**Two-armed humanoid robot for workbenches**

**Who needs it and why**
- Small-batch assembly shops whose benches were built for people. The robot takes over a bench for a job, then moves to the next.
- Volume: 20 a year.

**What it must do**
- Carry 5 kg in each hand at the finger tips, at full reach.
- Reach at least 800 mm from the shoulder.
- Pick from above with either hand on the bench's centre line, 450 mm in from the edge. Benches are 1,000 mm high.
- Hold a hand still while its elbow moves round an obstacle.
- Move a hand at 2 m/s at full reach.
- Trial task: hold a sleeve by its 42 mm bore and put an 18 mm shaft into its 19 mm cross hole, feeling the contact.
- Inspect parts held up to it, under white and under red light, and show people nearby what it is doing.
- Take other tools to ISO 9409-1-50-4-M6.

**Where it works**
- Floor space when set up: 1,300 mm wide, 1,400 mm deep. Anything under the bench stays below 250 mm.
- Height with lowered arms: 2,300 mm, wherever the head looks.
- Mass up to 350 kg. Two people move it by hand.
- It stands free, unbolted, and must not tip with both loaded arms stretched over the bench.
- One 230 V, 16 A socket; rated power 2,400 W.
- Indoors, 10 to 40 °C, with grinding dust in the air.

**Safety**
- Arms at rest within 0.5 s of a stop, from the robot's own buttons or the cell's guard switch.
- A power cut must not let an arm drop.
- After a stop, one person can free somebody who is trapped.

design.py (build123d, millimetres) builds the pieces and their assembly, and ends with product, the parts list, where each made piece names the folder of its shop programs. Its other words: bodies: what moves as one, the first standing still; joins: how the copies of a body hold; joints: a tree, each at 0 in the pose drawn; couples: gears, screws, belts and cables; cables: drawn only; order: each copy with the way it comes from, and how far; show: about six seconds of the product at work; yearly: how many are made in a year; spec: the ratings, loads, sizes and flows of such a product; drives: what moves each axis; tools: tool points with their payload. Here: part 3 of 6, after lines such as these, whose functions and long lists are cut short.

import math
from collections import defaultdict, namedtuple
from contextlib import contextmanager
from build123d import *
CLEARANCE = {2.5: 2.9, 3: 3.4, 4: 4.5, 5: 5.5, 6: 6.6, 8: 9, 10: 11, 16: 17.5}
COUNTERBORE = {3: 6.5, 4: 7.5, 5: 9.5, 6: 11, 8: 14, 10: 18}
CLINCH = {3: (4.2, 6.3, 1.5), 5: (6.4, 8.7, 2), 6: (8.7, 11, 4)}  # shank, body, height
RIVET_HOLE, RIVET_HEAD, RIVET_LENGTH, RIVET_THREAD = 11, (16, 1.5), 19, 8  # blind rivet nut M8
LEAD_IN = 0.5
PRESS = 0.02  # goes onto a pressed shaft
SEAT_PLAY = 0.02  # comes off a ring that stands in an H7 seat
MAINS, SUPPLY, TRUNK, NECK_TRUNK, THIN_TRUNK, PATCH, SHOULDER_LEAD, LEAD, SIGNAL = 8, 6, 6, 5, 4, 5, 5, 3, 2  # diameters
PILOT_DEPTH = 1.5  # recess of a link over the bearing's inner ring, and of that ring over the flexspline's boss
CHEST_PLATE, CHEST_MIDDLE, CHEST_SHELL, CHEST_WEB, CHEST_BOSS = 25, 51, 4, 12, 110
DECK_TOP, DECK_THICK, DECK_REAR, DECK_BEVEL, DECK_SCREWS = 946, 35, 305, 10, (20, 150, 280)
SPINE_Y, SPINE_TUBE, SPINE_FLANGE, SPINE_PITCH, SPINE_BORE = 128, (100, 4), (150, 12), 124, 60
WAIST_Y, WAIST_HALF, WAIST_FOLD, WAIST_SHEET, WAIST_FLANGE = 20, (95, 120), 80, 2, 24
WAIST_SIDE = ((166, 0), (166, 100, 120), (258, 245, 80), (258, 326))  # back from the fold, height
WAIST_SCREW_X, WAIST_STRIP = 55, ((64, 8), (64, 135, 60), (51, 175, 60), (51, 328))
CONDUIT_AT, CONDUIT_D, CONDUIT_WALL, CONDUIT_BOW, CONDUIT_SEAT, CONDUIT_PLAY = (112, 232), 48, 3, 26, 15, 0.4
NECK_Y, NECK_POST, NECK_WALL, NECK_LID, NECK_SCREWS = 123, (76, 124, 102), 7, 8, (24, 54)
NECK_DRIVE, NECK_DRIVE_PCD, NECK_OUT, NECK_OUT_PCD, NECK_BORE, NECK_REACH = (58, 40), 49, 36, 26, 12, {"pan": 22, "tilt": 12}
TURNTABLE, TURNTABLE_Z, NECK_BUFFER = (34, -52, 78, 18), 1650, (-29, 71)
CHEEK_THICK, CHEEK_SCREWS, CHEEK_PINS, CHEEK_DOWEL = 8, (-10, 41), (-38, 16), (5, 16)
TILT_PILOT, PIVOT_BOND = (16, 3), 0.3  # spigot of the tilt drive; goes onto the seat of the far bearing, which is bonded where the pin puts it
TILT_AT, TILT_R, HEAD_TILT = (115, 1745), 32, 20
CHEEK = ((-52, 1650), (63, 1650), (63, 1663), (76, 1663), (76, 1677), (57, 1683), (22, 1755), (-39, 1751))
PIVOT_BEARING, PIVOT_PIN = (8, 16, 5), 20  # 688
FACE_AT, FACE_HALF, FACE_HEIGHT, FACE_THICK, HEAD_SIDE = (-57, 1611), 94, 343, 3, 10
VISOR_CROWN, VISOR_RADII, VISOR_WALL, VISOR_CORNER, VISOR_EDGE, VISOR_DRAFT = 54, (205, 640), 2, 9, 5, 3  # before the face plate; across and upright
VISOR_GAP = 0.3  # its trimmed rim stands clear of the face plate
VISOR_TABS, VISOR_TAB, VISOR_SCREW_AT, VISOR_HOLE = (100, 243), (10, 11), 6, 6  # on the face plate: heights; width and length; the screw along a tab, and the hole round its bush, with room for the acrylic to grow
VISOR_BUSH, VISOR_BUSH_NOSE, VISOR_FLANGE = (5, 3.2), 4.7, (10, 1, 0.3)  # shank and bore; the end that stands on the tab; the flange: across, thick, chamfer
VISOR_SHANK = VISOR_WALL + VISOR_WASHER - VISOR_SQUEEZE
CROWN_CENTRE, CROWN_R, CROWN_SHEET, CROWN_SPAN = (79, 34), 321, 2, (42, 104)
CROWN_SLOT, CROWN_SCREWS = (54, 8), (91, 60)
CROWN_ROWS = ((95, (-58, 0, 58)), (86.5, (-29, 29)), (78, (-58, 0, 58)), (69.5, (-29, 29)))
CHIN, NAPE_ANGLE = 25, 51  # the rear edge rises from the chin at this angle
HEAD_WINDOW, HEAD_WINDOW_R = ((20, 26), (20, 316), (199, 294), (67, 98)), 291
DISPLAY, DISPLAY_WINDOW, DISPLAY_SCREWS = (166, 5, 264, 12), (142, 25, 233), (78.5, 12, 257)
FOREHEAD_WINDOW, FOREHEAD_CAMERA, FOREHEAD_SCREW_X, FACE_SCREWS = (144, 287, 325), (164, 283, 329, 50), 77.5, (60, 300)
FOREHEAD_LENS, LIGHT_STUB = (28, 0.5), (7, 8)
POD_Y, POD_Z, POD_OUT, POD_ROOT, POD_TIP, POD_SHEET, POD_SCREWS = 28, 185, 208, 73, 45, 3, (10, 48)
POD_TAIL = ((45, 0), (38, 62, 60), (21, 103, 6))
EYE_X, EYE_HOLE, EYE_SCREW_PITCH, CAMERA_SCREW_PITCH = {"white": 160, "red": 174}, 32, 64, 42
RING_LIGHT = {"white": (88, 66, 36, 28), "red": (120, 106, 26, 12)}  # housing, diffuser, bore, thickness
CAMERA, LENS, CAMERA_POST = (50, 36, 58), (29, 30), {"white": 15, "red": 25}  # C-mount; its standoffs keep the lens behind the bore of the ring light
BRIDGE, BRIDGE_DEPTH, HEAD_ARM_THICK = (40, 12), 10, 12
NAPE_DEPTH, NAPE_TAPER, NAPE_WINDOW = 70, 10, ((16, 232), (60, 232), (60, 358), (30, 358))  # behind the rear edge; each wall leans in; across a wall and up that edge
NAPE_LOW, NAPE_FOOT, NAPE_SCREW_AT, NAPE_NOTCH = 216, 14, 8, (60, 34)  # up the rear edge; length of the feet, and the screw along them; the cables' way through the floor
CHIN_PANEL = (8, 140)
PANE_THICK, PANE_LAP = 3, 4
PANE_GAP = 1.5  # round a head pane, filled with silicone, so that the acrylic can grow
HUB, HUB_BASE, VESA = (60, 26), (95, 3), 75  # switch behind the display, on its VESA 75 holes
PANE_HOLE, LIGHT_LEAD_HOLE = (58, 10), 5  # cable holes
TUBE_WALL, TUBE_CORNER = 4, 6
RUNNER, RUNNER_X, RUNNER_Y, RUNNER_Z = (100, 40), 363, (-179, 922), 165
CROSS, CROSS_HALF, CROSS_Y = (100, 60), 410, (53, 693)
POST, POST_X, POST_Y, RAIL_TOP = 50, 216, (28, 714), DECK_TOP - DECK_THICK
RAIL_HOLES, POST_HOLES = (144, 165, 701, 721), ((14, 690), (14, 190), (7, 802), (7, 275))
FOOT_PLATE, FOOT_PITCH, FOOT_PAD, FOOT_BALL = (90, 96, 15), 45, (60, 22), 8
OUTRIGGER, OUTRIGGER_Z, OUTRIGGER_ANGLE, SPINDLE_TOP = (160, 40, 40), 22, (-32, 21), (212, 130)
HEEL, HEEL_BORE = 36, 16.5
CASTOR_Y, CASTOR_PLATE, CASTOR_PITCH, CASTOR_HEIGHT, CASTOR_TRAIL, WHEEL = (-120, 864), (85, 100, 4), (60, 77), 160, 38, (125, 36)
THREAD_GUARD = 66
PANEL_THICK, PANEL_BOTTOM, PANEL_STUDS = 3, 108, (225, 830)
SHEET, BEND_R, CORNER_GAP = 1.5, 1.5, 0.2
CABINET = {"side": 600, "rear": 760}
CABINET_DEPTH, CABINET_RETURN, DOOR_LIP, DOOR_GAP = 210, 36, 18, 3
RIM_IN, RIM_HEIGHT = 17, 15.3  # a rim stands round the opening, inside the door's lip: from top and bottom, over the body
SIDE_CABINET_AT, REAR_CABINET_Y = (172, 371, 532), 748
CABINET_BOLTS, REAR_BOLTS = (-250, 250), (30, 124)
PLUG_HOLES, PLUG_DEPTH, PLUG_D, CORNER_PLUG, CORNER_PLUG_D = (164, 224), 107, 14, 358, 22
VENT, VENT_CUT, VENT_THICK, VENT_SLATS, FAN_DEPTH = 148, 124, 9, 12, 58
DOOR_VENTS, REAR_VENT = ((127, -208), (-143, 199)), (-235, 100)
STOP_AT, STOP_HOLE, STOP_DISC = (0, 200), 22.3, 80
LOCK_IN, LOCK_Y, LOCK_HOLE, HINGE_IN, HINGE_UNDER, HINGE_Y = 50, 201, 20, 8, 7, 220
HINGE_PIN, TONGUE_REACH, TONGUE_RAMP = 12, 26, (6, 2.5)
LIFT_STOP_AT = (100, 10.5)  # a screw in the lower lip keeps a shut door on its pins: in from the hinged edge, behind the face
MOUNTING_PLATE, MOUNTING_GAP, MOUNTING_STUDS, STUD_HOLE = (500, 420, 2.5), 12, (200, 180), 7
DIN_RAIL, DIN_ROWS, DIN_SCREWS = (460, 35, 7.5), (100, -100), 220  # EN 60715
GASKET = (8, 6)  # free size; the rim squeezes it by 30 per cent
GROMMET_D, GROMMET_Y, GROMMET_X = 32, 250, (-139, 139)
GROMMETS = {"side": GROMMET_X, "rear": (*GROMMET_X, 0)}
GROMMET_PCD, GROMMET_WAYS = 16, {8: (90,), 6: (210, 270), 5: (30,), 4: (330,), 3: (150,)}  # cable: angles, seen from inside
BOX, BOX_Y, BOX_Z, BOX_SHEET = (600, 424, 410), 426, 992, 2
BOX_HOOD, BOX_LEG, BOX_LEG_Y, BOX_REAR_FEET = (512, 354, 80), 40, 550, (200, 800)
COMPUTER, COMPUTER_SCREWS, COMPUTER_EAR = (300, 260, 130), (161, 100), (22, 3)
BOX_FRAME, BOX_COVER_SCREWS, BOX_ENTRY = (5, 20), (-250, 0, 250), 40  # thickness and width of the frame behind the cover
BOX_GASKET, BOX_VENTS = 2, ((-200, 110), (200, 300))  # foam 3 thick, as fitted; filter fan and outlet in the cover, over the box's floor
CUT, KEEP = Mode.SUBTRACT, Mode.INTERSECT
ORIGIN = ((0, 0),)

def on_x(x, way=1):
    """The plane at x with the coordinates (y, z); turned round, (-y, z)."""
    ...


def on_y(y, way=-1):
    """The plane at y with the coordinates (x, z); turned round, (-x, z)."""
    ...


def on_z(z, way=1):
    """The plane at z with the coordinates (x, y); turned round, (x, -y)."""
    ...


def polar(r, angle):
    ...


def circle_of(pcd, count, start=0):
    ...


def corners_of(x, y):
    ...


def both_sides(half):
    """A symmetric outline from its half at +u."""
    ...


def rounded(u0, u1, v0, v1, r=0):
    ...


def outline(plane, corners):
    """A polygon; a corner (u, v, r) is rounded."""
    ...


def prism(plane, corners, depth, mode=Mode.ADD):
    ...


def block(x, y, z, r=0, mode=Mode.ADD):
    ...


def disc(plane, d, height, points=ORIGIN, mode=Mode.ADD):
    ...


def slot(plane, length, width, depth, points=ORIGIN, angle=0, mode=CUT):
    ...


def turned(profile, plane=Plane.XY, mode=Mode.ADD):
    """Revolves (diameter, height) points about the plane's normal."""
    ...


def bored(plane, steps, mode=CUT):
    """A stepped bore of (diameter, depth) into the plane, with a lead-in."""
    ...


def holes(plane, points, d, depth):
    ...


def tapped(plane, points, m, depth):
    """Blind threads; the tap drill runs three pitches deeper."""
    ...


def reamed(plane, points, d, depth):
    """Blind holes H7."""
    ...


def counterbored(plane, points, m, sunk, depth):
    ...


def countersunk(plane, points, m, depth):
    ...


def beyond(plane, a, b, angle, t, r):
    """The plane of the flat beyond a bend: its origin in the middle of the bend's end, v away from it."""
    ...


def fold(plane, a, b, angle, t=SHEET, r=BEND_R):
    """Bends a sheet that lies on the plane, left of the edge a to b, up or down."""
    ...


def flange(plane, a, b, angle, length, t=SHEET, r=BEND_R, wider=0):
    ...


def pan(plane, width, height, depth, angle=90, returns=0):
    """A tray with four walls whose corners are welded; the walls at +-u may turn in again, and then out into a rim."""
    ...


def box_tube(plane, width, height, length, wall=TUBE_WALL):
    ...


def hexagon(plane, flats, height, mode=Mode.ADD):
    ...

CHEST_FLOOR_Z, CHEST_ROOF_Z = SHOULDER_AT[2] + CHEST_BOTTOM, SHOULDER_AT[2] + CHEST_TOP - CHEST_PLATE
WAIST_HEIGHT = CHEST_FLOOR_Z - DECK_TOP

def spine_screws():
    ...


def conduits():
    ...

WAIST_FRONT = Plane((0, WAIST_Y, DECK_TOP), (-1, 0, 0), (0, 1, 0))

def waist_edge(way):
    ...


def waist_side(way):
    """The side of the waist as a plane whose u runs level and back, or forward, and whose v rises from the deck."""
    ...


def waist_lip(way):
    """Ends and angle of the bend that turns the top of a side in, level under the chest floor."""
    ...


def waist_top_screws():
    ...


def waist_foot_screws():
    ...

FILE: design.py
def make_waist():
    t = WAIST_SHEET
    with BuildPart() as waist:
        prism(WAIST_FRONT, [*waist_edge(1), *waist_edge(-1)], t)
        flange(WAIST_FRONT, (15 - WAIST_HALF[0], 2 * t), (WAIST_HALF[0] - 15, 2 * t), 90, WAIST_FLANGE, t, t)
        for way in (1, -1):
            fold(WAIST_FRONT, *waist_edge(way), WAIST_FOLD, t, t)
            (side, ends, angle), flat = waist_lip(way), waist_side(way)[1]
            back, top = math.copysign(1, side.x_dir.Y), ends[0][1]
            crown = side.to_local_coords(flat.origin - flat.x_dir * way * math.dist(*waist_edge(way)) / 2)
            prism(side, [(0, 0), *[(back * u, min(v, top), *r) for u, v, *r in WAIST_SIDE], (crown.X + back * 4, top), (crown.X, crown.Y)], t)
            flange(side, *ends, angle, WAIST_FLANGE, t, t)
        holes(on_z(DECK_TOP + t), waist_foot_screws(), CLINCH[5][0], t)
        holes(on_z(CHEST_FLOOR_Z), waist_top_screws(), CLINCH[5][0], t)
    return waist.part


def make_waist_strip():
    with BuildPart() as strip:
        prism(Plane.XY, both_sides(WAIST_STRIP), SHEET)
    return strip.part


def deck_screws():
    return [(way * POST_X, y) for way in (1, -1) for y in DECK_SCREWS]


def make_deck():
    half, low = POST_X + POST / 2, DECK_TOP - DECK_THICK
    top, under = on_z(DECK_TOP), on_z(low, -1)
    with BuildPart() as deck:
        prism(on_y(DECK_REAR), both_sides([(half, low), (half, DECK_TOP - DECK_BEVEL), (half - DECK_BEVEL, DECK_TOP)]), DECK_REAR - PANEL_THICK)
        counterbored(top, deck_screws(), 8, 12, DECK_THICK)
        holes(under, [(x, -y) for x, y in deck_screws()], COUNTERBORE[10], RIVET_HEAD[1])  # over the heads of the rivet nuts
        holes(top, [(0, SPINE_Y)], SPINE_BORE, DECK_THICK)
        counterbored(under, [(x, -y) for x, y in spine_screws()], 10, 12, DECK_THICK)
        counterbored(under, [(x, -y) for x, y in waist_foot_screws()], 5, 15, DECK_THICK)
        for x, y in conduits():
            bored(Plane((x, y, DECK_TOP)), [(CONDUIT_D + CONDUIT_PLAY, CONDUIT_SEAT), (CONDUIT_D - 2 * CONDUIT_WALL, DECK_THICK)])
    return deck.part


def conduit_way():
    """(y, z) along the conduit's axis, from its foot up; z = 0 is the deck's top."""
    h = WAIST_HEIGHT
    return [(0, -CONDUIT_SEAT), (0, 0.14 * h), (CONDUIT_BOW, 0.5 * h), (0, 0.86 * h), (0, h + 8)]


def make_conduit():
    d, under = CONDUIT_D - 2 * CONDUIT_WALL, -DECK_THICK - 0.05
    with BuildPart() as conduit:
        with BuildLine(Plane.YZ) as way:
            FilletPolyline(*conduit_way(), radius=250)
        with BuildSketch(on_z(-CONDUIT_SEAT)):
            Circle(CONDUIT_D / 2)
            Circle(CONDUIT_D / 2 - CONDUIT_WALL, mode=CUT)
        sweep(path=way.wire())
        turned([(d - 3.2, -CONDUIT_SEAT), (d + 2, -CONDUIT_SEAT), (d + 2, 2 - CONDUIT_SEAT), (d - 3.2, 2 - CONDUIT_SEAT)])  # its snap-in spigot
        turned([(d - 3.2, -CONDUIT_SEAT), (d - 0.2, -CONDUIT_SEAT), (d - 0.2, under), (d + 1, under), (d + 1, under - 0.5), (d - 1, under - 4), (d - 3.2, under - 4)])
    return conduit.part


# ================================================================ neck and head
NECK_Z = CHEST_ROOF_Z + CHEST_PLATE
HEAD = Pos(0, *FACE_AT) * Rot(HEAD_TILT, 0, 0)
NAPE_FRAME = Pos(0, CHIN, 0) * Rot(NAPE_ANGLE - 180, 0, 0) * Rot(0, 0, 180)  # y up the head's rear edge, z behind it
SIDE_INNER = FACE_HALF - HEAD_SIDE
SIDE_MIDDLE = FACE_HALF - HEAD_SIDE / 2
HEAD_ARM_X = NECK_DRIVE[1] + NECK_REACH["tilt"] - TURNTABLE[0] - PILOT_DEPTH
PIVOT = (NAPE_FRAME.inverse() * HEAD.inverse() * Pos(0, *TILT_AT)).position  # the tilt axis, seen from the rear edge
CROWN_AXIS = (NAPE_FRAME.inverse() * Pos(0, *CROWN_CENTRE)).position  # the crown's axis, seen from the rear edge
NAPE_HALF = FACE_HALF - NAPE_DEPTH * math.tan(math.radians(NAPE_TAPER))  # of the nape's back, to the corner
NAPE_BACK, NAPE_BEND = on_z(NAPE_DEPTH - CROWN_SHEET), 90 - NAPE_TAPER
NAPE_FLAT = NAPE_HALF - 2 * CROWN_SHEET * math.tan(math.radians(NAPE_BEND / 2))  # to where the bend begins
NAPE_WALL = (NAPE_DEPTH - CORNER_GAP) / math.cos(math.radians(NAPE_TAPER)) - CROWN_SHEET * math.tan(math.radians(NAPE_TAPER)) - (NAPE_HALF - NAPE_FLAT)  # flat length of a wall
HUB_PLACE = on_y(FACE_THICK + DISPLAY[3], 1).location * Pos(0, (DISPLAY[1] + DISPLAY[2]) / 2, 0)


def make_neck_post():
    (width, depth, height), (_, end) = NECK_POST, NECK_SCREWS
    with BuildPart() as post:
        block((-width / 2, width / 2), (-depth / 2, depth / 2), (0, height), 2)
        block((NECK_WALL - width / 2, width / 2 - NECK_WALL), (NECK_WALL - end, end - NECK_WALL), (0, height - NECK_LID), 10.5, CUT)
        bored(on_z(height), [(NECK_OUT + 2, NECK_LID)])
        countersunk(on_z(height), circle_of(NECK_DRIVE_PCD, 4, 45), 4, NECK_LID)
        tapped(on_z(0, -1), corners_of(*NECK_SCREWS), 5, 12)
    return post.part

def make_neck_drive(kind):
    d, length = NECK_DRIVE
    with BuildPart() as case:
        turned([(NECK_BORE, -length), (d, -length), (d, 0), (NECK_OUT + 0.6, 0), (NECK_OUT + 0.6, -12.3), (NECK_BORE, -12.3)])
        holes(Plane.XY if kind == "pan" else on_z(-length, -1), circle_of(NECK_DRIVE_PCD, 4, 45), 4, 10)
        if kind == "tilt":
            spigot, end = TILT_PILOT[0] - SEAT_PLAY, -length - TILT_PILOT[1]
            turned([(NECK_BORE, -length), (spigot, -length), (spigot, end + LEAD_IN), (spigot - 2 * LEAD_IN, end), (NECK_BORE, end)])
    return case.part


def make_neck_output(kind):
    with BuildPart() as output:
        turned(rounded(NECK_BORE, NECK_OUT, -12, NECK_REACH[kind]))
        holes(on_z(NECK_REACH[kind]), circle_of(NECK_OUT_PCD, 4, 45), 4, 10)
    return output.part


def make_turntable():
    half, front, rear, thick = TURNTABLE
    with BuildPart() as table:
        block((-half, half), (front, rear), (0, thick))
        bored(on_z(0, -1), [(NECK_OUT, 2), (NECK_BORE + 2, thick)])
        counterbored(on_z(thick), circle_of(NECK_OUT_PCD, 4, 45), 4, 8, thick)
        holes(on_z(thick), [NECK_BUFFER], 5, thick)
        for way in (1, -1):
            tapped(on_x(way * half, way), [(way * y, thick / 2) for y in CHEEK_SCREWS], 5, 12)
            reamed(on_x(way * half, way), [(way * y, thick / 2) for y in CHEEK_PINS], CHEEK_DOWEL[0] - PRESS, CHEEK_DOWEL[1] - CHEEK_THICK)
    return table.part


def make_buffer():
    with BuildPart() as buffer:
        turned([(0, -11), (24, -11, 2), (24, 0), (5, 0), (5, 10), (0, 10)])
    return buffer.part


def cheek_row(places):
    return [(y, TURNTABLE_Z + TURNTABLE[3] / 2) for y in places]


def make_cheek(driven):
    """u runs back from the pan axis, v is the height. One carries the tilt drive, the other the far bearing."""
    top, axis = on_z(CHEEK_THICK), (TILT_AT[0] - NECK_Y, TILT_AT[1])
    with BuildPart() as cheek:
        prism(Plane.XY, CHEEK, CHEEK_THICK)
        disc(Plane.XY, 2 * TILT_R, CHEEK_THICK, [axis])
        holes(top, [axis], TILT_PILOT[0] if driven else PIVOT_BEARING[1] + PIVOT_BOND, CHEEK_THICK)
        if driven:
            holes(top, [(axis[0] + u, axis[1] + v) for u, v in circle_of(NECK_DRIVE_PCD, 4, 45)], CLEARANCE[4], CHEEK_THICK)
        holes(top, cheek_row(CHEEK_SCREWS), CLEARANCE[5], CHEEK_THICK)
        holes(top, cheek_row(CHEEK_PINS), CHEEK_DOWEL[0], CHEEK_THICK)
    return cheek.part


def make_head_arm():
    """The tilt axis is z; -x points at the head."""
    reach, half = PIVOT.Z + BRIDGE_DEPTH, BRIDGE[0] / 2
    with BuildPart() as arm:
        block((-reach, 0), (-half, half), (0, HEAD_ARM_THICK))
        disc(Plane.XY, 2 * half, HEAD_ARM_THICK)
        bored(on_z(0, -1), [(NECK_OUT, PILOT_DEPTH)])
        holes(on_z(HEAD_ARM_THICK), ORIGIN, PIVOT_BEARING[0] - PRESS, HEAD_ARM_THICK)
        countersunk(on_z(HEAD_ARM_THICK), circle_of(NECK_OUT_PCD, 4, 45), 4, HEAD_ARM_THICK)
        tapped(on_x(-reach, -1), [(way * half / 2, HEAD_ARM_THICK / 2) for way in (1, -1)], 5, 14)
    return arm.part


def bridge_screws():
    return [PIVOT.Y + way * BRIDGE[0] / 4 for way in (1, -1)]


def make_head_bridge():
    """In the frame of the head's rear edge."""
    (width, thick), middle = BRIDGE, -BRIDGE_DEPTH - BRIDGE[1] / 2
    with BuildPart() as bridge:
        block((-SIDE_INNER, SIDE_INNER), (PIVOT.Y - width / 2, PIVOT.Y + width / 2), (-BRIDGE_DEPTH - thick, -BRIDGE_DEPTH))
        holes(on_z(-BRIDGE_DEPTH), [(-HEAD_ARM_X - HEAD_ARM_THICK / 2, y) for y in bridge_screws()], CLEARANCE[5], thick)
        for way in (1, -1):
            tapped(on_x(way * SIDE_INNER, way), [(way * y, middle) for y in bridge_screws()], 4, 12)
    return bridge.part


def from_nape(along, behind):
    return tuple((NAPE_FRAME * Pos(0, along, behind)).position)[1:]


def nape_screws():
    return [(way * SIDE_MIDDLE, NAPE_LOW - 3 * CROWN_SHEET - NAPE_SCREW_AT) for way in (1, -1)]


def chin_screws():
    return [(way * SIDE_MIDDLE, along) for way in (1, -1) for along in (CHIN_PANEL[0] + 25, CHIN_PANEL[1] - 20)]


def on_crown(angle, r=CROWN_R):
    """A plane on the crown whose u is the head's x."""
    y, z = polar(1, angle)
    return Plane((0, CROWN_CENTRE[0] + r * y, CROWN_CENTRE[1] + r * z), (1, 0, 0), (0, y, z))


def head_window(x, thick, gap=0.0):
    with BuildSketch(on_x(x)) as window:
        Polygon(HEAD_WINDOW[0], (HEAD_WINDOW[1][0], 400), (HEAD_WINDOW[2][0] + 72, 400), HEAD_WINDOW[2], HEAD_WINDOW[3], align=None)
        with Locations(CROWN_CENTRE):
            Circle(HEAD_WINDOW_R, mode=KEEP)
        fillet(window.vertices(), 3)
        if gap:
            offset(amount=-gap)
    return extrude(window.sketch, thick, dir=(1, 0, 0), mode=Mode.PRIVATE)


def make_head_side():
    """It stands on x = 0."""
    middle, outer = HEAD_SIDE / 2, on_x(HEAD_SIDE)
    with BuildPart() as side:
        prism(on_x(0), [(FACE_THICK, 0), (CHIN, 0), from_nape(500, 0), (FACE_THICK, 400)], HEAD_SIDE)
        disc(on_x(0), 2 * (CROWN_R - CROWN_SHEET), HEAD_SIDE, [CROWN_CENTRE], KEEP)
        add(head_window(0, HEAD_SIDE), mode=CUT)
        holes(outer, [(POD_SCREWS[0], POD_Z + way * POD_SCREWS[1]) for way in (1, -1)], 4, HEAD_SIDE)
        holes(outer, [from_nape(along, -BRIDGE_DEPTH - BRIDGE[1] / 2) for along in bridge_screws()], CLEARANCE[4], HEAD_SIDE)
        tapped(on_y(FACE_THICK), [(middle, z) for z in FACE_SCREWS], 3, 9)
        tapped(Plane(NAPE_FRAME), [(-middle, along) for x, along in chin_screws() + nape_screws() if x > 0], 3, 8)
        for angle in CROWN_SCREWS:
            tapped(on_crown(angle, CROWN_R - CROWN_SHEET), [(middle, 0)], 3, 8)
    return side.part


def make_head_pane():
    with BuildPart() as pane:
        add(head_window(0, PANE_THICK, PANE_GAP))
        holes(on_x(PANE_THICK), [(PANE_HOLE[0], POD_Z)], PANE_HOLE[1], PANE_THICK)
    return pane.part


def make_pane_bead():
    with BuildPart() as bead:
        add(head_window(0, PANE_THICK))
        add(head_window(0, PANE_THICK, PANE_GAP), mode=CUT)
    return bead.part


def make_crown():
    """One arc from the forehead down over the nape, where it narrows with the walls."""
    first, last = CROWN_SPAN
    edge = on_crown(first)
    with BuildPart() as crown:
        section = outline(Plane(edge.origin, edge.x_dir, edge.y_dir), rounded(-FACE_HALF, FACE_HALF, 0, CROWN_SHEET))
        revolve(section, Axis((0, *CROWN_CENTRE), (1, 0, 0)), last - first)
        for way in (1, -1):
            taper = [(way * FACE_HALF, 0), (way * FACE_HALF, 2 * NAPE_DEPTH), (way * (2 * NAPE_HALF - FACE_HALF), 2 * NAPE_DEPTH)]
            prism(Plane(NAPE_FRAME * on_y(CROWN_AXIS.Y).location), taper, -2 * CROWN_R, CUT)
        fillet(crown.edges().filter_by(lambda e: e.length < 2 * CROWN_SHEET).sort_by(Axis.Y)[-2:], 2 * CROWN_SHEET)  # over the nape's bends
        for angle, columns in CROWN_ROWS:
            slot(on_crown(angle), *CROWN_SLOT, -3 * CROWN_SHEET, [(x, 0) for x in columns], 90)
        for angle in CROWN_SCREWS:
            holes(on_crown(angle), [(-SIDE_MIDDLE, 0), (SIDE_MIDDLE, 0)], CLEARANCE[3], 2 * CROWN_SHEET)
    return crown.part


def display_screws():
    x, low, high = DISPLAY_SCREWS
    return [(way * x, z) for way in (1, -1) for z in (low, high)]


def face_screws():
    return [(way * SIDE_MIDDLE, z) for way in (1, -1) for z in FACE_SCREWS]


def forehead_screws():
    return [(way * FOREHEAD_SCREW_X, sum(FOREHEAD_WINDOW[1:]) / 2) for way in (1, -1)]


def tab_root(way, z):
    """The bend of a tab, whose outside lies against the visor's skirt."""
    draft, half = math.radians(VISOR_DRAFT), VISOR_TAB[0] / 2
    x = way * (FACE_HALF - VISOR_WALL - FACE_THICK * (2 + math.sin(draft)) / math.cos(draft))
    return on_y(FACE_THICK), (x, z - way * half), (x, z + way * half), 90 + VISOR_DRAFT


def visor_screws():
    """A plane on the outside of the skirt at each tab."""
    tabs = [beyond(*tab_root(way, z), FACE_THICK, FACE_THICK) for way in (1, -1) for z in VISOR_TABS]
    return [Plane(tab.location * Pos(0, VISOR_SCREW_AT, -VISOR_WALL * math.cos(math.radians(VISOR_DRAFT))) * Rot(180, 0, 0)) for tab in tabs]


def make_face_plate():
    t, front = FACE_THICK, on_y(FACE_THICK)
    with BuildPart() as face:
        prism(front, rounded(-FACE_HALF, FACE_HALF, 0, FACE_HEIGHT), t)
        for width, low, high in (DISPLAY_WINDOW, FOREHEAD_WINDOW):
            prism(front, rounded(-width / 2, width / 2, low, high, 2), t, CUT)
        for way in (1, -1):
            for z in VISOR_TABS:
                _, (x, first), (_, last), _ = root = tab_root(way, z)
                prism(front, rounded(x, way * FACE_HALF, first, last), t, CUT)
                slot(front, 2 * (FACE_HALF - abs(x) + t), t, t, [(way * FACE_HALF, first - way * t / 2), (way * FACE_HALF, last + way * t / 2)])  # reliefs
                flange(*root, VISOR_TAB[1], t, t)
        for seat in visor_screws():
            holes(seat, ORIGIN, 3, VISOR_WALL + t)
        holes(on_y(0), display_screws(), CLEARANCE[4], t)
        countersunk(on_y(0), face_screws() + forehead_screws(), 3, t)
    return face.part


def visor_body(inset, deeper=0):
    """A dome over drafted skirts."""
    (across, upright), side = VISOR_RADII, inset - deeper * math.tan(math.radians(VISOR_DRAFT))
    with BuildPart() as body:
        with BuildSketch(on_z(FACE_HEIGHT / 2)) as section:
            with Locations((0, 2 * upright - across - VISOR_CROWN)):
                Circle(across - inset)
        revolve(section.sketch, Axis((0, upright - VISOR_CROWN, FACE_HEIGHT / 2), (1, 0, 0)))
        skirt = outline(on_y(deeper), rounded(side - FACE_HALF, FACE_HALF - side, side, FACE_HEIGHT - side, VISOR_CORNER - side))
        extrude(skirt, VISOR_CROWN + deeper + 1, taper=VISOR_DRAFT, mode=KEEP)
        fillet(body.faces().filter_by(GeomType.TORUS).edges(), VISOR_EDGE - inset)
    return body.part


def make_visor():
    """Four bushes through its skirts hold it on the tabs of the face plate, each with a soft washer."""
    with BuildPart() as visor:
        add(visor_body(0))
        add(visor_body(VISOR_WALL, 1), mode=CUT)
        split(bisect_by=on_y(-VISOR_GAP))
        for seat in visor_screws():
            holes(seat.offset(1), ORIGIN, VISOR_HOLE, VISOR_WALL + 2)
    return visor.part


def make_visor_bush():
    """It stands on the tab and takes the screw's whole pull; the acrylic bears only the squeeze of the washer, about 45 N or 0.9 MPa."""
    (d, bore), (rim, thick, edge) = VISOR_BUSH, VISOR_FLANGE
    top = VISOR_SHANK + thick
    with BuildPart() as bush:
        turned([(bore, 0), (VISOR_BUSH_NOSE, 0), (d, LEAD_IN), (d, VISOR_SHANK), (rim, VISOR_SHANK), (rim, top - edge), (rim - 2 * edge, top), (bore, top)])
    return bush.part


def make_face_unit(sizes, window, screws, m):
    """Display or camera behind the face plate, with its glass in the window."""
    (width, low, high, depth), (glass, sill, lintel) = sizes, window
    with BuildPart() as unit:
        block((-width / 2, width / 2), (FACE_THICK, FACE_THICK + depth), (low, high))
        prism(on_y(FACE_THICK), rounded(0.5 - glass / 2, glass / 2 - 0.5, sill + 0.5, lintel - 0.5, 2), 1)
        holes(on_y(FACE_THICK), screws, m, 9)
    return unit.part


def make_forehead_camera():
    with BuildPart() as camera:
        add(make_face_unit(FOREHEAD_CAMERA, FOREHEAD_WINDOW, forehead_screws(), 3))
        holes(on_y(FACE_THICK - 1), [(0, sum(FOREHEAD_WINDOW[1:]) / 2)], *FOREHEAD_LENS)
    return camera.part


def make_display():
    with BuildPart() as display:
        add(make_face_unit(DISPLAY, DISPLAY_WINDOW, display_screws(), 4))
        holes(Plane(HUB_PLACE), corners_of(VESA / 2, VESA / 2), 4, 7)
    return display.part


def make_head_hub():
    (width, depth), (side, thick) = HUB, HUB_BASE
    with BuildPart() as hub:
        block((-side / 2, side / 2), (-side / 2, side / 2), (0, thick), 3)
        block((-width / 2, width / 2), (-side / 2, side / 2), (0, depth))
        holes(on_z(thick), corners_of(VESA / 2, VESA / 2), CLEARANCE[4], thick)
    return hub.part


def under_crown(behind):
    """How far up the head's rear edge the crown's underside lies, so far behind that edge."""
    return CROWN_AXIS.Y + math.sqrt((CROWN_R - CROWN_SHEET) ** 2 - (behind - CROWN_AXIS.Z) ** 2)


def nape_wall(way):
    """The inside of the wall at +-x, from its front edge, with the coordinates (across, up) or (-across, up); it looks inward."""
    bend = beyond(NAPE_BACK, (way * NAPE_FLAT, -way), (way * NAPE_FLAT, way), -NAPE_BEND, CROWN_SHEET, CROWN_SHEET)
    return Plane(bend.origin + bend.y_dir * NAPE_WALL, -way * bend.y_dir, -bend.z_dir)


def nape_window(way=1):
    return [(way * across, up, 3) for across, up in NAPE_WINDOW]


def make_nape():
    """In the frame of the head's rear edge. Its walls run on from the head's sides, and rise to the crown's arc."""
    t, top, (notch, deep) = CROWN_SHEET, under_crown(NAPE_DEPTH), NAPE_NOTCH
    low, floor_length, lean = NAPE_LOW - t + CORNER_GAP, NAPE_DEPTH - 4 * t, math.cos(math.radians(NAPE_TAPER))
    with BuildPart() as nape:
        prism(NAPE_BACK, rounded(-NAPE_FLAT, NAPE_FLAT, NAPE_LOW, top), t)
        for way in (1, -1):
            fold(NAPE_BACK, *[(way * NAPE_FLAT, NAPE_LOW), (way * NAPE_FLAT, top)][::way], -NAPE_BEND, t, t)
            with BuildSketch(nape_wall(way)) as wall:
                with BuildLine():
                    brow = ThreePointArc((0, under_crown(0)), (way * NAPE_WALL / 2, under_crown(lean * NAPE_WALL / 2)), (way * NAPE_WALL, top))
                    Polyline(brow @ 1, (way * NAPE_WALL, low), (0, low), brow @ 0)
                make_face()
            extrude(wall.sketch, t, dir=-nape_wall(way).z_dir)
            prism(nape_wall(way), nape_window(way), -t, CUT)
        floor = fold(NAPE_BACK, (-NAPE_FLAT, NAPE_LOW), (NAPE_FLAT, NAPE_LOW), -90, t, t)
        prism(floor, both_sides([(NAPE_HALF, 0), (FACE_HALF, floor_length), (notch / 2, floor_length), (notch / 2, floor_length - deep, 8)]), t)
        for start, end in ((FACE_HALF, notch / 2), (-notch / 2, -FACE_HALF)):
            flange(floor, (start, floor_length), (end, floor_length), 90, NAPE_FOOT, t, t)
        holes(on_z(t), nape_screws(), CLEARANCE[3], t)
    return nape.part


def make_nape_pane():
    """It is glued behind the window of a wall."""
    with BuildPart() as pane:
        with BuildSketch():
            add(outline(Plane.XY, nape_window()))
            offset(amount=PANE_LAP)
        extrude(amount=PANE_THICK)
    return pane.part


def make_chin_panel():
    with BuildPart() as panel:
        block((-FACE_HALF, FACE_HALF), CHIN_PANEL, (0, SHEET), 2)
        holes(on_z(SHEET), chin_screws(), CLEARANCE[3], SHEET)
    return panel.part


def make_pod(colour):
    """For the ring light of that colour; drawn on the left, about the height of the cameras."""
    t, front, eye = POD_SHEET, on_y(POD_Y + POD_SHEET), EYE_X[colour]
    root = FACE_HALF + 2 * t
    with BuildPart() as pod:
        prism(front, [(root, -POD_ROOT), (POD_OUT, -POD_TIP), (POD_OUT, POD_TIP), (root, POD_ROOT)], t)
        flange(front, (root, POD_ROOT), (root, -POD_ROOT), 90, POD_Y - t - FACE_THICK, t, t)
        prism(fold(front, (POD_OUT, -POD_TIP), (POD_OUT, POD_TIP), -90, t, t), both_sides(POD_TAIL), t)
        holes(on_y(POD_Y), [(eye, 0)], EYE_HOLE, t)
        holes(on_y(POD_Y), [(eye - EYE_SCREW_PITCH / 2, 0)], LIGHT_LEAD_HOLE, t)
        holes(on_y(POD_Y), [(eye + u, v) for u, v in camera_screws() + light_screws()], CLEARANCE[3], t)
        holes(on_x(FACE_HALF + t), [(POD_SCREWS[0], way * POD_SCREWS[1]) for way in (1, -1)], CLEARANCE[4], t)
    return pod.part


def camera_screws():
    return circle_of(CAMERA_SCREW_PITCH, 2)


def light_screws():
    return circle_of(EYE_SCREW_PITCH, 2, 90)


def make_camera():
    width, height, length = CAMERA
    with BuildPart() as camera:
        block((-width / 2, width / 2), (-height / 2, height / 2), (-length, 0), 2)
        turned([(0, 0), (LENS[0], 0), (LENS[0], LENS[1]), (LENS[0] - 4, LENS[1]), (LENS[0] - 4, LENS[1] - 2), (0, LENS[1] - 1)])
        holes(Plane.XY, camera_screws(), 3, 8)
    return camera.part


def make_ring_light(colour):
    d, glass, bore, h = RING_LIGHT[colour]
    with BuildPart() as light:
        turned([(CAMERA_SCREW_PITCH + 8, 0), (d, 0), (d, h, 2), (glass, h), (glass, h - 2), (bore, h - 2), (bore, 2.5), (CAMERA_SCREW_PITCH + 8, 2.5)])
        holes(on_z(0, -1), light_screws(), 3, 8)
        if colour == "white":  # its dimmer
            disc(on_x(1 - d / 2, -1), LIGHT_STUB[0], LIGHT_STUB[1] + 1, [(0, h / 2)])
    return light.part


# ================================================================ chassis
CROSS_Z = RUNNER_Z - CROSS[1]
POST_LENGTH = RAIL_TOP - POST - RUNNER_Z
SPACER_LENGTH = SIDE_CABINET_AT[1] - CABINET["side"] / 2 - POST_Y[0] - POST / 2 - RIVET_HEAD[1]
REAR_CABINET_Z, BOX_LEG_Z = RUNNER_Z + RUNNER[1] + RIVET_HEAD[1], RAIL_TOP + RIVET_HEAD[1]
RAIL_BOLTS = (*DECK_SCREWS, BOX_LEG_Y, BOX_LEG_Y - BOX_LEG - 2)
BOLT_DEPTH = POST_X - SIDE_CABINET_AT[0]
FOOT_BOLTS = corners_of(FOOT_PITCH / 2, FOOT_PITCH / 2)
CASTOR_BOLTS = corners_of(CASTOR_PITCH[0] / 2, CASTOR_PITCH[1] / 2)


def make_runner():
    (width, height), top, under = RUNNER, on_z(RUNNER[1]), on_z(TUBE_WALL)
    with BuildPart() as runner:
        box_tube(Plane((0, RUNNER_Y[0], height / 2), (1, 0, 0), (0, 1, 0)), width, height, RUNNER_Y[1] - RUNNER_Y[0])
        for y in CROSS_Y:
            holes(top, [(0, y)], 25, TUBE_WALL)
            holes(top, [(u, y + v) for u, v in FOOT_BOLTS], COUNTERBORE[8], TUBE_WALL)
            holes(under, [(0, y)], CLEARANCE[16], TUBE_WALL)
            holes(under, [(u, y + v) for u, v in FOOT_BOLTS], CLEARANCE[8], TUBE_WALL)
        holes(under, [(u, y + v) for y in CASTOR_Y for u, v in CASTOR_BOLTS], RIVET_HOLE, TUBE_WALL)
        holes(top, [(0, REAR_CABINET_Y + depth) for depth in REAR_BOLTS], RIVET_HOLE, TUBE_WALL)
    return runner.part


def make_cross_beam():
    width, height = CROSS
    with BuildPart() as beam:
        box_tube(Plane((-CROSS_HALF, 0, height / 2), (0, 1, 0), (1, 0, 0)), width, height, 2 * CROSS_HALF)
        for x in (-RUNNER_X, RUNNER_X):
            holes(on_z(height), [(x, 0)], CLEARANCE[16], height)
            holes(on_z(height), [(x + u, v) for u, v in FOOT_BOLTS], CLEARANCE[8], height)
    return beam.part


def post_bolts():
    return [(0, SIDE_CABINET_AT[2] + v - RUNNER_Z) for v in CABINET_BOLTS]


def make_frame_post():
    """The cabinets hang on its +y wall."""
    with BuildPart() as post:
        box_tube(Plane.XY, POST, POST, POST_LENGTH)
        for d, z in POST_HOLES:
            holes(on_x(POST / 2), [(7, z - RUNNER_Z)], d, POST)
        holes(on_y(POST / 2, 1), post_bolts(), RIVET_HOLE, TUBE_WALL)
        holes(on_y(POST / 2, 1), [(0, z - RUNNER_Z) for z in PANEL_STUDS], CLEARANCE[6], POST)
    return post.part


def make_top_rail():
    start = POST_Y[0] - POST / 2
    with BuildPart() as rail:
        box_tube(Plane((0, start, 0), (1, 0, 0), (0, 1, 0)), POST, POST, POST_Y[1] - POST_Y[0] + POST)
        holes(on_x(POST / 2), [(y, 0) for y in RAIL_HOLES], 13, POST)
        holes(on_z(POST / 2), [(0, y) for y in RAIL_HOLES[2:]], 13, TUBE_WALL)
        holes(on_z(POST / 2), [(0, y) for y in RAIL_BOLTS], RIVET_HOLE, TUBE_WALL)
    return rail.part


def make_cross_rail():
    with BuildPart() as rail:
        box_tube(on_x(POST / 2 - POST_X), POST, POST, 2 * POST_X - POST)
        holes(on_z(-POST / 2, -1), ORIGIN, 7, TUBE_WALL)  # vent
    return rail.part


def make_tube_plug(width, height):
    u, v = width / 2 - TUBE_WALL + PRESS, height / 2 - TUBE_WALL + PRESS
    with BuildPart() as plug:
        block((-width / 2, width / 2), (-height / 2, height / 2), (0, 3), TUBE_CORNER)
        block((2 - u, u - 2), (2 - v, v - 2), (-12, 0))
        for z in (-4, -8, -12):
            block((-u, u), (-v, v), (z, z + 1), TUBE_CORNER - TUBE_WALL)
        block((4 - u, u - 4), (4 - v, v - 4), (-12, 0), mode=CUT)
    return plug.part


def make_foot_plate():
    length, width, thick = FOOT_PLATE
    with BuildPart() as plate:
        block((-length / 2, length / 2), (-width / 2, width / 2), (0, thick), 2)
        holes(on_z(thick), ORIGIN, 16, thick)
        holes(on_z(thick), FOOT_BOLTS, 8, thick)
    return plate.part


def make_outrigger():
    """A nut clamps its heel onto the collar of the long spindle; with that nut slack it swings, and the spindle can be turned."""
    length, width, height = OUTRIGGER
    with BuildPart() as arm:
        prism(on_y(width / 2), [(-HEEL, 0), (length, 0), (length, height), (-8, height), (-HEEL, height + 8 - HEEL)], width)
        disc(Plane.XY, width, height, [(length, 0)])
        slot(on_z(height), length - 44, 22, -26, [(length / 2, 0)])
        holes(on_z(height), ORIGIN, HEEL_BORE, height)
        holes(on_z(height), [(length, 0)], 16, height)
    return arm.part


def make_levelling_foot(top):
    height = FOOT_PAD[1]
    with BuildPart() as foot:
        turned([(0, FOOT_BALL), (16, FOOT_BALL), (16, height - 2), (28, height - 2), (28, height), (16, height), (16, top - 1), (14, top), (0, top)])
        hexagon(on_z(top), 8, -8, CUT)
    return foot.part


def make_foot_pad():
    d, height = FOOT_PAD
    with BuildPart() as pad:
        turned([(0, 0), (d, 0, 2), (d, height - 6, 4), (28, height - 2), (16, height - 2), (16, FOOT_BALL), (0, FOOT_BALL)])
    return pad.part


def make_castor_plate():
    width, length, thick = CASTOR_PLATE
    with BuildPart() as plate:
        block((-width / 2, width / 2), (-length / 2, length / 2), (-thick, 0), 8)
        disc(on_z(-thick), 66, -7)
        disc(on_z(-thick), 14, -14)
        disc(on_z(-thick - 12.2), 22, -2)
        holes(Plane.XY, CASTOR_BOLTS, CLEARANCE[8], thick)
    return plate.part


WHEEL_AXLE = (CASTOR_TRAIL, WHEEL[0] / 2 - CASTOR_HEIGHT)


def make_castor_fork():
    (y, z), top, inside = WHEEL_AXLE, -CASTOR_PLATE[2] - 7.2, WHEEL[1] / 2 + 2.3
    with BuildPart() as fork:
        disc(on_z(top), 72, -4)
        for x in (inside, -inside - 3):
            prism(on_x(x), [(-27, top - 2), (27, top - 2), (y + 14, z + 4, 12), (y + 2, z - 16, 10), (y - 18, z - 4, 10), (-27, top - 30, 20)], 3)
        prism(on_x(-inside), [(-27, top - 2), (-24, top - 2), (-24, top - 24), (-27, top - 24)], 2 * inside)
        disc(on_x(-inside - 3), 12, 2 * inside + 6, [WHEEL_AXLE])
        for way in (1, -1):
            turned(rounded(34, THREAD_GUARD, -1, 0.5), Plane((way * inside, y, z), (0, 1, 0), (way, 0, 0)))
            hexagon(Plane((way * (inside + 3), y, z), (0, 1, 0), (way, 0, 0)), 17, 1)
        holes(on_z(top), ORIGIN, 14.2, 4)
    return fork.part


def make_wheel():
    d, half = WHEEL[0], WHEEL[1] / 2
    rim = [(d - 22, 5), (d - 22, half), (d, half, 6)]
    with BuildPart() as wheel:
        turned([(12.2, -half - 2), (32, -half - 2), (32, -5), *[(u, -v, *r) for u, v, *r in rim], *rim[::-1], (32, 5), (32, half + 2), (12.2, half + 2)])
    return wheel.part


def make_front_panel():
    half = POST_X + POST / 2
    with BuildPart() as panel:
        prism(on_y(PANEL_THICK), both_sides([(half, PANEL_BOTTOM), (half, DECK_TOP - DECK_BEVEL), (half - DECK_BEVEL, DECK_TOP)]), PANEL_THICK)
    return panel.part


# ================================================================ cabinets: back on z = 0, hinges at +x
BODY_DEPTH = CABINET_DEPTH - DOOR_LIP - DOOR_GAP
PLATE_FACE = SHEET + MOUNTING_GAP + MOUNTING_PLATE[2]
SWITCH_AT, INLET_AT = (220, 100), (-40, 100)  # in the rear cabinet's left wall
SWITCH_PLATE, SWITCH_BODY, SWITCH_HOLE, SWITCH_SCREWS, SWITCH_TURN = (48, 5), (43, 30), 10, corners_of(18, 18), 60  # cam switch
INLET_HOLE, INLET_FLANGE, INLET_SCREWS = 24, (26, 31, 3), ((-9.5, 12), (9.5, -12))  # D-size panel socket
RESET_AT, SOCKETS_AT, SOCKET_HOLE = (130, 150), {"Release socket": (80, 150), "Guard socket": (30, 150)}, 16.2  # in the same wall, out of the arms' reach
M12_SEAT, M12_PLUG = (12, 8), (15, 38)  # thread and depth of such a socket; grip and length of its plug
PENDANT, PENDANT_AT, PENDANT_KEYS = (130, 60, 32), (110, 60), ((-30, 30, 12), (25, 24, 8))  # it clings to that wall; place, size and height of selector and button


def wall_of(kind, way):
    """The outside of the wall at +-x, with the coordinates (height, depth), or (-height, depth)."""
    return on_x(way * CABINET[kind] / 2, way)


def make_cabinet(kind):
    size, back = CABINET[kind], on_z(SHEET)
    with BuildPart() as body:
        pan(Plane.XY, size, size, BODY_DEPTH, returns=CABINET_RETURN)
        holes(back, [(x, GROMMET_Y) for x in GROMMETS[kind]], GROMMET_D, SHEET)
        for way in (1, -1):
            wall = wall_of(kind, way)
            if kind == "side":
                holes(wall, [(v, BOLT_DEPTH) for v in CABINET_BOLTS], CLEARANCE[8], SHEET)
                holes(wall, [(way * v, PLUG_DEPTH) for v in PLUG_HOLES], PLUG_D, SHEET)
            else:
                prism(wall, [(way * REAR_VENT[0] + u, REAR_VENT[1] + v) for u, v in corners_of(VENT_CUT / 2, VENT_CUT / 2)], -SHEET, CUT)
        if kind == "rear":
            holes(back, corners_of(CORNER_PLUG, CORNER_PLUG), PLUG_D, SHEET)
            holes(on_y(-size / 2), [(way * RUNNER_X, depth) for way in (1, -1) for depth in REAR_BOLTS], CLEARANCE[8], SHEET)
            holes(on_y(size / 2, 1), [(way * BOX_REAR_FEET[0], BOX_REAR_FEET[1] - REAR_CABINET_Y) for way in (1, -1)], CLINCH[6][0], SHEET)
            holes(wall_of(kind, -1), [(-SWITCH_AT[0], SWITCH_AT[1])], SWITCH_HOLE, SHEET)
            holes(wall_of(kind, -1), [(u - SWITCH_AT[0], v + SWITCH_AT[1]) for u, v in SWITCH_SCREWS], CLEARANCE[4], SHEET)
            holes(wall_of(kind, -1), [(-INLET_AT[0], INLET_AT[1])], INLET_HOLE, SHEET)
            holes(wall_of(kind, -1), [(u - INLET_AT[0], v + INLET_AT[1]) for u, v in INLET_SCREWS], CLEARANCE[3], SHEET)
            holes(wall_of(kind, -1), [(-RESET_AT[0], RESET_AT[1])], STOP_HOLE, SHEET)
            holes(wall_of(kind, -1), [(-height, depth) for height, depth in SOCKETS_AT.values()], SOCKET_HOLE, SHEET)
    return body.part


def make_gutter(kind):
    """It closes the rim along the top or the bottom of the opening, and is welded tight to wall and returns."""
    wall, edge, ledge = CABINET[kind] / 2 - SHEET, SHEET + BEND_R, on_z(BODY_DEPTH - SHEET)
    half, inner = CABINET[kind] / 2 - CABINET_RETURN - CORNER_GAP, CABINET[kind] / 2 - RIM_IN + BEND_R
    with BuildPart() as gutter:
        prism(ledge, rounded(-half - edge, half + edge, inner, wall), SHEET)
        flange(ledge, (-half, inner), (half, inner), 90, RIM_HEIGHT - BEND_R)
    return gutter.part


def lock_places(kind):
    return [(LOCK_IN - CABINET[kind] / 2, way * LOCK_Y) for way in (1, -1)]


def lift_stop(kind):
    """On the underside of the door."""
    return Plane(on_y(-CABINET[kind] / 2).location * Pos(CABINET[kind] / 2 - LIFT_STOP_AT[0], -LIFT_STOP_AT[1], 0))


def make_door(kind):
    """Its face is z = 0."""
    with BuildPart() as door:
        pan(on_z(-SHEET), CABINET[kind], CABINET[kind], DOOR_LIP, -90)
        for x, y in lock_places(kind):
            block((x - LOCK_HOLE / 2, x + LOCK_HOLE / 2), (y - LOCK_HOLE / 2, y + LOCK_HOLE / 2), (-SHEET, 0), mode=CUT)
        holes(lift_stop(kind), ORIGIN, CLINCH[5][0], SHEET)
        if kind == "side":
            holes(Plane.XY, [STOP_AT], STOP_HOLE, SHEET)
            for x, y in DOOR_VENTS:
                block((x - VENT_CUT / 2, x + VENT_CUT / 2), (y - VENT_CUT / 2, y + VENT_CUT / 2), (-SHEET, 0), mode=CUT)
    return door.part


def barbed_collar(side, depth):
    """A square collar that snaps into a cut-out of the cabinet sheet."""
    half, under = side / 2 - 0.1, -SHEET - 0.05
    block((-half, half), (-half, half), (-depth, 0))
    prism(on_y(half / 2), both_sides([(half, -depth), (half + 0.6, under - 0.5), (half + 0.6, under)]), half)


def make_hinge_leaf(fixed):
    """The pin is y; the door's face lies at +z."""
    foot = HINGE_UNDER - DOOR_LIP - DOOR_GAP
    with BuildPart() as leaf:
        if fixed:
            prism(on_y(0), [(0, 0.5), (-21, 0.5), (-21, foot), (-16, foot), (-16, -3.5), (0, -3.5)], 24)
            disc(on_y(0), 8, 24)
            disc(on_y(0), 4, -HINGE_PIN)
        else:
            prism(on_y(0), [(3, 0), (3, HINGE_UNDER - SHEET), (-18, HINGE_UNDER - SHEET), (-18, 1), (-3, 0)], -24)
            disc(on_y(0), 8, -24)
            holes(on_y(0), ORIGIN, 4.1, HINGE_PIN + 1)
    return leaf.part

def make_lock_housing():
    with BuildPart() as housing:
        block((-16, 16), (-20, 20), (0, 7), 2)
        barbed_collar(LOCK_HOLE, 8)
        block((-8.5, 8.5), (-8.5, 8.5), (-8, -1), mode=CUT)
        turned([(0, 7), (12.2, 7), (12.2, 3), (14.2, 3), (14.2, 0.8), (12.2, 0.8), (12.2, -1), (0, -1)], mode=CUT)
    return housing.part


TONGUE_Z = -DOOR_LIP - DOOR_GAP - SHEET


def make_lock_core():
    with BuildPart() as core:
        turned([(0, 6), (12, 6), (12, 2.9), (14, 2.9), (14, 0.9), (12, 0.9), (12, TONGUE_Z), (0, TONGUE_Z)])
        block((-4, 4), (-4, 4), (TONGUE_Z - 2.8, TONGUE_Z))
        holes(on_z(TONGUE_Z - 3, -1), ORIGIN, 5, 10)
        block((-1, 1), (-4.5, 4.5), (2, 6), mode=CUT)
    return core.part


def make_lock_tongue():
    run, rise = TONGUE_RAMP
    with BuildPart() as tongue:
        prism(on_x(-TONGUE_REACH), both_sides([(9, TONGUE_Z - 3), (9, TONGUE_Z - rise), (9 - run, TONGUE_Z)]), TONGUE_REACH)  # its bevels draw the door onto the gasket
        disc(on_z(TONGUE_Z), 18, -3)
        block((-4.05, 4.05), (-4.05, 4.05), (TONGUE_Z - 3, TONGUE_Z), mode=CUT)
    return tongue.part


def make_door_gasket(kind):
    width, height = GASKET
    x, y = CABINET[kind] / 2 - CABINET_RETURN + SHEET / 2, CABINET[kind] / 2 - RIM_IN - SHEET / 2
    with BuildPart() as gasket:
        prism(Plane.XY, corners_of(x + width / 2, y + width / 2), -height)
        prism(Plane.XY, corners_of(x - width / 2, y - width / 2), -height, CUT)
    return gasket.part


def make_vent():
    half, inside, pitch = VENT / 2, VENT_CUT / 2 - 2, VENT / VENT_SLATS
    with BuildPart() as vent:
        teeth = [p for k in range(VENT_SLATS) for p in ((k * pitch - half, VENT_THICK), (k * pitch + 3 - half, VENT_THICK), ((k + 1) * pitch - half - 2, VENT_THICK - 4), ((k + 1) * pitch - half, VENT_THICK - 4))]
        prism(on_x(-half), [(-half, 0), *teeth, (half, 0)], VENT)
        barbed_collar(VENT_CUT, 14)
        block((-inside, inside), (-inside, inside), (-14, 2), mode=CUT)
        for k in range(1, VENT_SLATS - 1):
            block((-inside, inside), ((k + 1) * pitch - half - 2, (k + 1) * pitch - half), (2, VENT_THICK), mode=CUT)
    return vent.part


def make_fan():
    half = VENT_CUT / 2 - 1
    with BuildPart() as fan:
        block((-half, half), (-half, half), (-FAN_DEPTH, -14), 6)
        holes(on_z(-14), ORIGIN, 2 * half - 6, FAN_DEPTH)
        disc(on_z(-FAN_DEPTH), 50, 34)
        for angle in (0, 60, 120):
            slot(on_z(-FAN_DEPTH), 2 * half - 2, 6, 4, angle=angle, mode=Mode.ADD)
    return fan.part


def make_stop_button():
    with BuildPart() as button:  # 22 mm device, IEC 60947-5-5
        turned([(0, -14), (22, -14), (22, 1), (29, 1), (29, 16), (34, 20), (40, 44, 3), (0, 46)])
    return button.part


def make_push_button():
    with BuildPart() as button:  # 22 mm device, IEC 60947-5-1
        turned([(0, -14), (22, -14), (22, 0), (29.5, 0), (29.5, 11, 1.5), (24, 11), (24, 10), (0, 10)])
    return button.part


def make_panel_socket():
    thread, depth = M12_SEAT
    with BuildPart() as receptacle:  # M12, IEC 61076-2-101
        turned([(0, -14), (16, -14), (16, 0), (15, 0), (15, 4 + depth), (thread, 4 + depth), (thread, 4), (0, 4)])
        hexagon(Plane.XY, 19, 3)
    return receptacle.part


def make_cable_plug():
    """z = 0 is the mouth of its socket."""
    (thread, depth), (d, length) = M12_SEAT, M12_PLUG
    with BuildPart() as plug:  # M12, IEC 61076-2-101
        turned([(0, 1 - depth), (thread, 1 - depth), (thread, 0), (d, 0), (d, 0.7 * length), (d / 2, length), (0, length)])
    return plug.part


def make_pendant():
    """A selector picks one brake, and a button frees it while it is held. Both are drawn without their travel"""
    length, width, thick = PENDANT
    with BuildPart() as pendant:
        block((-length / 2, length / 2), (-width / 2, width / 2), (0, thick), 10)
        for x, d, height in PENDANT_KEYS:
            disc(on_z(thick), d, height, [(x, 0)])
    return pendant.part


def make_contact_block():
    with BuildPart() as contacts:
        block((-15, 15), (-20, 20), (-48, 0), 2)
        holes(Plane.XY, ORIGIN, 22, 14)
    return contacts.part


def make_snap_plug(d, head, bore=0, sheet=SHEET):
    """Hole plug or grommet, for a round hole."""
    under, inside, rise = -sheet - 0.05, bore or d - 2.4, 1.5
    with BuildPart() as plug:
        turned([(bore, rise), (head, rise), (head, 0), (d - 0.1, 0), (d - 0.1, under), (d + 1, under), (d + 1, under - 0.5), (d - 0.6, -7), (inside, -7), (inside, 0), *([] if bore else [(0, 0)])])
    return plug.part


def make_corner_plug():
    with BuildPart() as plug:
        add(make_snap_plug(PLUG_D, CORNER_PLUG_D))
        turned([(0, 0.8), (PLUG_D - 3, 0.8), (PLUG_D, 1.5), (0, 1.5)], mode=CUT)
    return plug.part


def make_cable_entry():
    with BuildPart() as entry:  # each way grips and seals its cable; the skin of an unused one isn't drawn
        add(make_snap_plug(GROMMET_D, GROMMET_D + 6))
        disc(Plane.XY, GROMMET_D - 2, -7)
        for d, angles in GROMMET_WAYS.items():
            holes(on_z(1.5), [polar(GROMMET_PCD / 2, 180 - angle) for angle in angles], d, 9)
    return entry.part


def make_box_grommet():
    with BuildPart() as grommet:  # it grips and seals the computer's two cables
        add(make_snap_plug(GROMMET_D, GROMMET_D + 6, sheet=BOX_SHEET))
        disc(Plane.XY, GROMMET_D - 2, -7)
        for d, x in ((SUPPLY, 6), (PATCH, -6)):
            holes(on_z(1.5), [(x, 0)], d, 9)
    return grommet.part


def make_main_switch():
    half, depth = SWITCH_BODY[0] / 2, SWITCH_BODY[1]
    with BuildPart() as switch:
        block((-half, half), (-half, half), (-SHEET - depth, -SHEET), 4)
        holes(on_z(-SHEET), ORIGIN, 6.2, 6)
        holes(on_z(-SHEET), SWITCH_SCREWS, 4, 12)
    return switch.part


def make_switch_plate():
    half, thick = SWITCH_PLATE[0] / 2, SWITCH_PLATE[1]
    with BuildPart() as plate:
        block((-half, half), (-half, half), (0, thick), 3)
        holes(on_z(thick), ORIGIN, 6.2, thick)
        countersunk(on_z(thick), SWITCH_SCREWS, 4, thick)
    return plate.part


def make_switch_knob():
    face = SWITCH_PLATE[1] + 0.1
    with BuildPart() as knob:
        turned([(0, -7), (6, -7), (6, face), (29, face), (29, face + 3), (0, face + 3)])
        block((-17, 17), (-4, 4), (face, face + 20), 3)
    return knob.part


def make_mains_inlet():
    width, height, thick = INLET_FLANGE
    with BuildPart() as inlet:
        block((-width / 2, width / 2), (-height / 2, height / 2), (0, thick), 3)
        turned([(0, 0), (INLET_HOLE - 0.4, 0), (INLET_HOLE - 0.4, -18), (18, -18), (18, -30), (0, -30)])
        holes(on_z(thick), ORIGIN, 20, 19)
        countersunk(on_z(thick), INLET_SCREWS, 3, thick)
    return inlet.part


def din_screws(y=0):
    return [(-DIN_SCREWS, y), (DIN_SCREWS, y)]


def make_mounting_plate():
    width, height, thick = MOUNTING_PLATE
    with BuildPart() as plate:
        block((-width / 2, width / 2), (-height / 2, height / 2), (0, thick), 3)
        holes(on_z(thick), corners_of(*MOUNTING_STUDS), STUD_HOLE, thick)
        holes(on_z(thick), [p for y in DIN_ROWS for p in din_screws(y)], CLINCH[5][0], thick)
    return plate.part


def make_din_rail():
    length, width, height = DIN_RAIL
    with BuildPart() as rail:  # EN 60715
        prism(on_x(-length / 2), both_sides([(13.5, 0), (13.5, height - 1), (width / 2, height - 1), (width / 2, height), (12.5, height), (12.5, 1)]), length)
        holes(on_z(1), din_screws(), CLEARANCE[5], 1)
    return rail.part


RAIL_UNITS = {  # width, height, depth
    "Drive supply": (125, 124, 127), "Contactor": (45, 75, 90), "Brake chopper": (60, 110, 100), "Safety relay": (22.5, 100, 115), "Terminal block": (120, 60, 54), "Trunk breaker": (18, 90, 70),
    "Circuit breaker": (36, 90, 70), "Mains filter": (60, 110, 70), "Logic supply": (65, 124, 115), "Motion controller": (150, 110, 95), "Network switch": (50, 120, 90),
}


def make_rail_unit(name):
    (width, height, depth), half, top = RAIL_UNITS[name], DIN_RAIL[1] / 2, DIN_RAIL[2]
    with BuildPart() as unit:
        prism(on_x(-width / 2), both_sides([(height / 2, 2), (height / 2, 0.7 * depth), (0.3 * height, 0.7 * depth), (0.3 * height, depth)]), width)
        prism(on_x(-width / 2), both_sides([(half + 1, 2), (half - 0.6, top - 1.5), (half - 0.6, top - 1), (half, top - 1), (half, top)]), width, CUT)
        for way in (1, -1):  # frees the catches
            block((-width / 2, width / 2), sorted((way * (half + 1.5), way * (half + 3))), (2, 18), mode=CUT)
    return unit.part


def box_bolts():
    legs = [(way * POST_X, BOX_LEG_Y) for way in (1, -1)]
    return legs, [(way * BOX_REAR_FEET[0], BOX_REAR_FEET[1]) for way in (1, -1)]


def computer_screws():
    return [(x, BOX_Y + BOX[1] / 2 + y) for x, y in corners_of(*COMPUTER_SCREWS)]


def box_rear(inset, r=3):
    """The outline of the box's rear, so far inside it."""
    half = BOX[0] / 2 - inset
    return rounded(-half, half, BOX_Z + inset, BOX_Z + BOX[2] - inset, r)


def box_cover_screws():
    """Along the middle of the frame."""
    inset = BOX_SHEET + BOX_FRAME[1] / 2
    half, low, high = BOX[0] / 2 - inset, BOX_Z + inset, BOX_Z + BOX[2] - inset
    return [(x, z) for x in BOX_COVER_SCREWS for z in (low, high)] + [(way * half, (low + high) / 2) for way in (1, -1)]


def make_box_shell():
    (width, depth, height), t = BOX, BOX_SHEET
    half, top = width / 2 - 2 * t, on_z(BOX_Z + height - t)
    with BuildPart() as shell:
        prism(top, rounded(-half, half, BOX_Y, BOX_Y + depth), t)
        for way in (1, -1):
            flange(top, *[(way * half, BOX_Y), (way * half, BOX_Y + depth)][::way], -90, height - 2 * t, t, t)
    return shell.part


def make_box_base():
    (width, depth, height), t = BOX, BOX_SHEET
    half, front, top = width / 2 - t, BOX_Y + 2 * t, on_z(BOX_Z + t)
    with BuildPart() as base:
        prism(on_z(BOX_Z), rounded(-half, half, front, BOX_Y + depth), t)
        wall, rise = fold(on_z(BOX_Z), (-half, front), (half, front), 90, t, t), height - 3 * t
        prism(wall, [(-half, 0), (half, 0), (half, rise, t), (-half, rise, t)], t)
        holes(top, box_bolts()[0], CLEARANCE[8], t)
        holes(top, box_bolts()[1], CLEARANCE[6], t)
        holes(top, computer_screws(), CLINCH[5][0], t)
        holes(top, [(0, BOX_Y + BOX_ENTRY)], GROMMET_D, t)
    return base.part


def make_box_cover():
    """As thin as the cabinets' sheet, for the same filters."""
    rear = on_y(BOX_Y + BOX[1])
    with BuildPart() as cover:
        prism(rear, box_rear(BOX_SHEET + 1), SHEET)
        holes(rear.offset(SHEET), box_cover_screws(), CLEARANCE[5], SHEET)
        for x, z in BOX_VENTS:
            prism(rear, [(x + u, BOX_Z + z + v) for u, v in corners_of(VENT_CUT / 2, VENT_CUT / 2)], SHEET, CUT)
    return cover.part
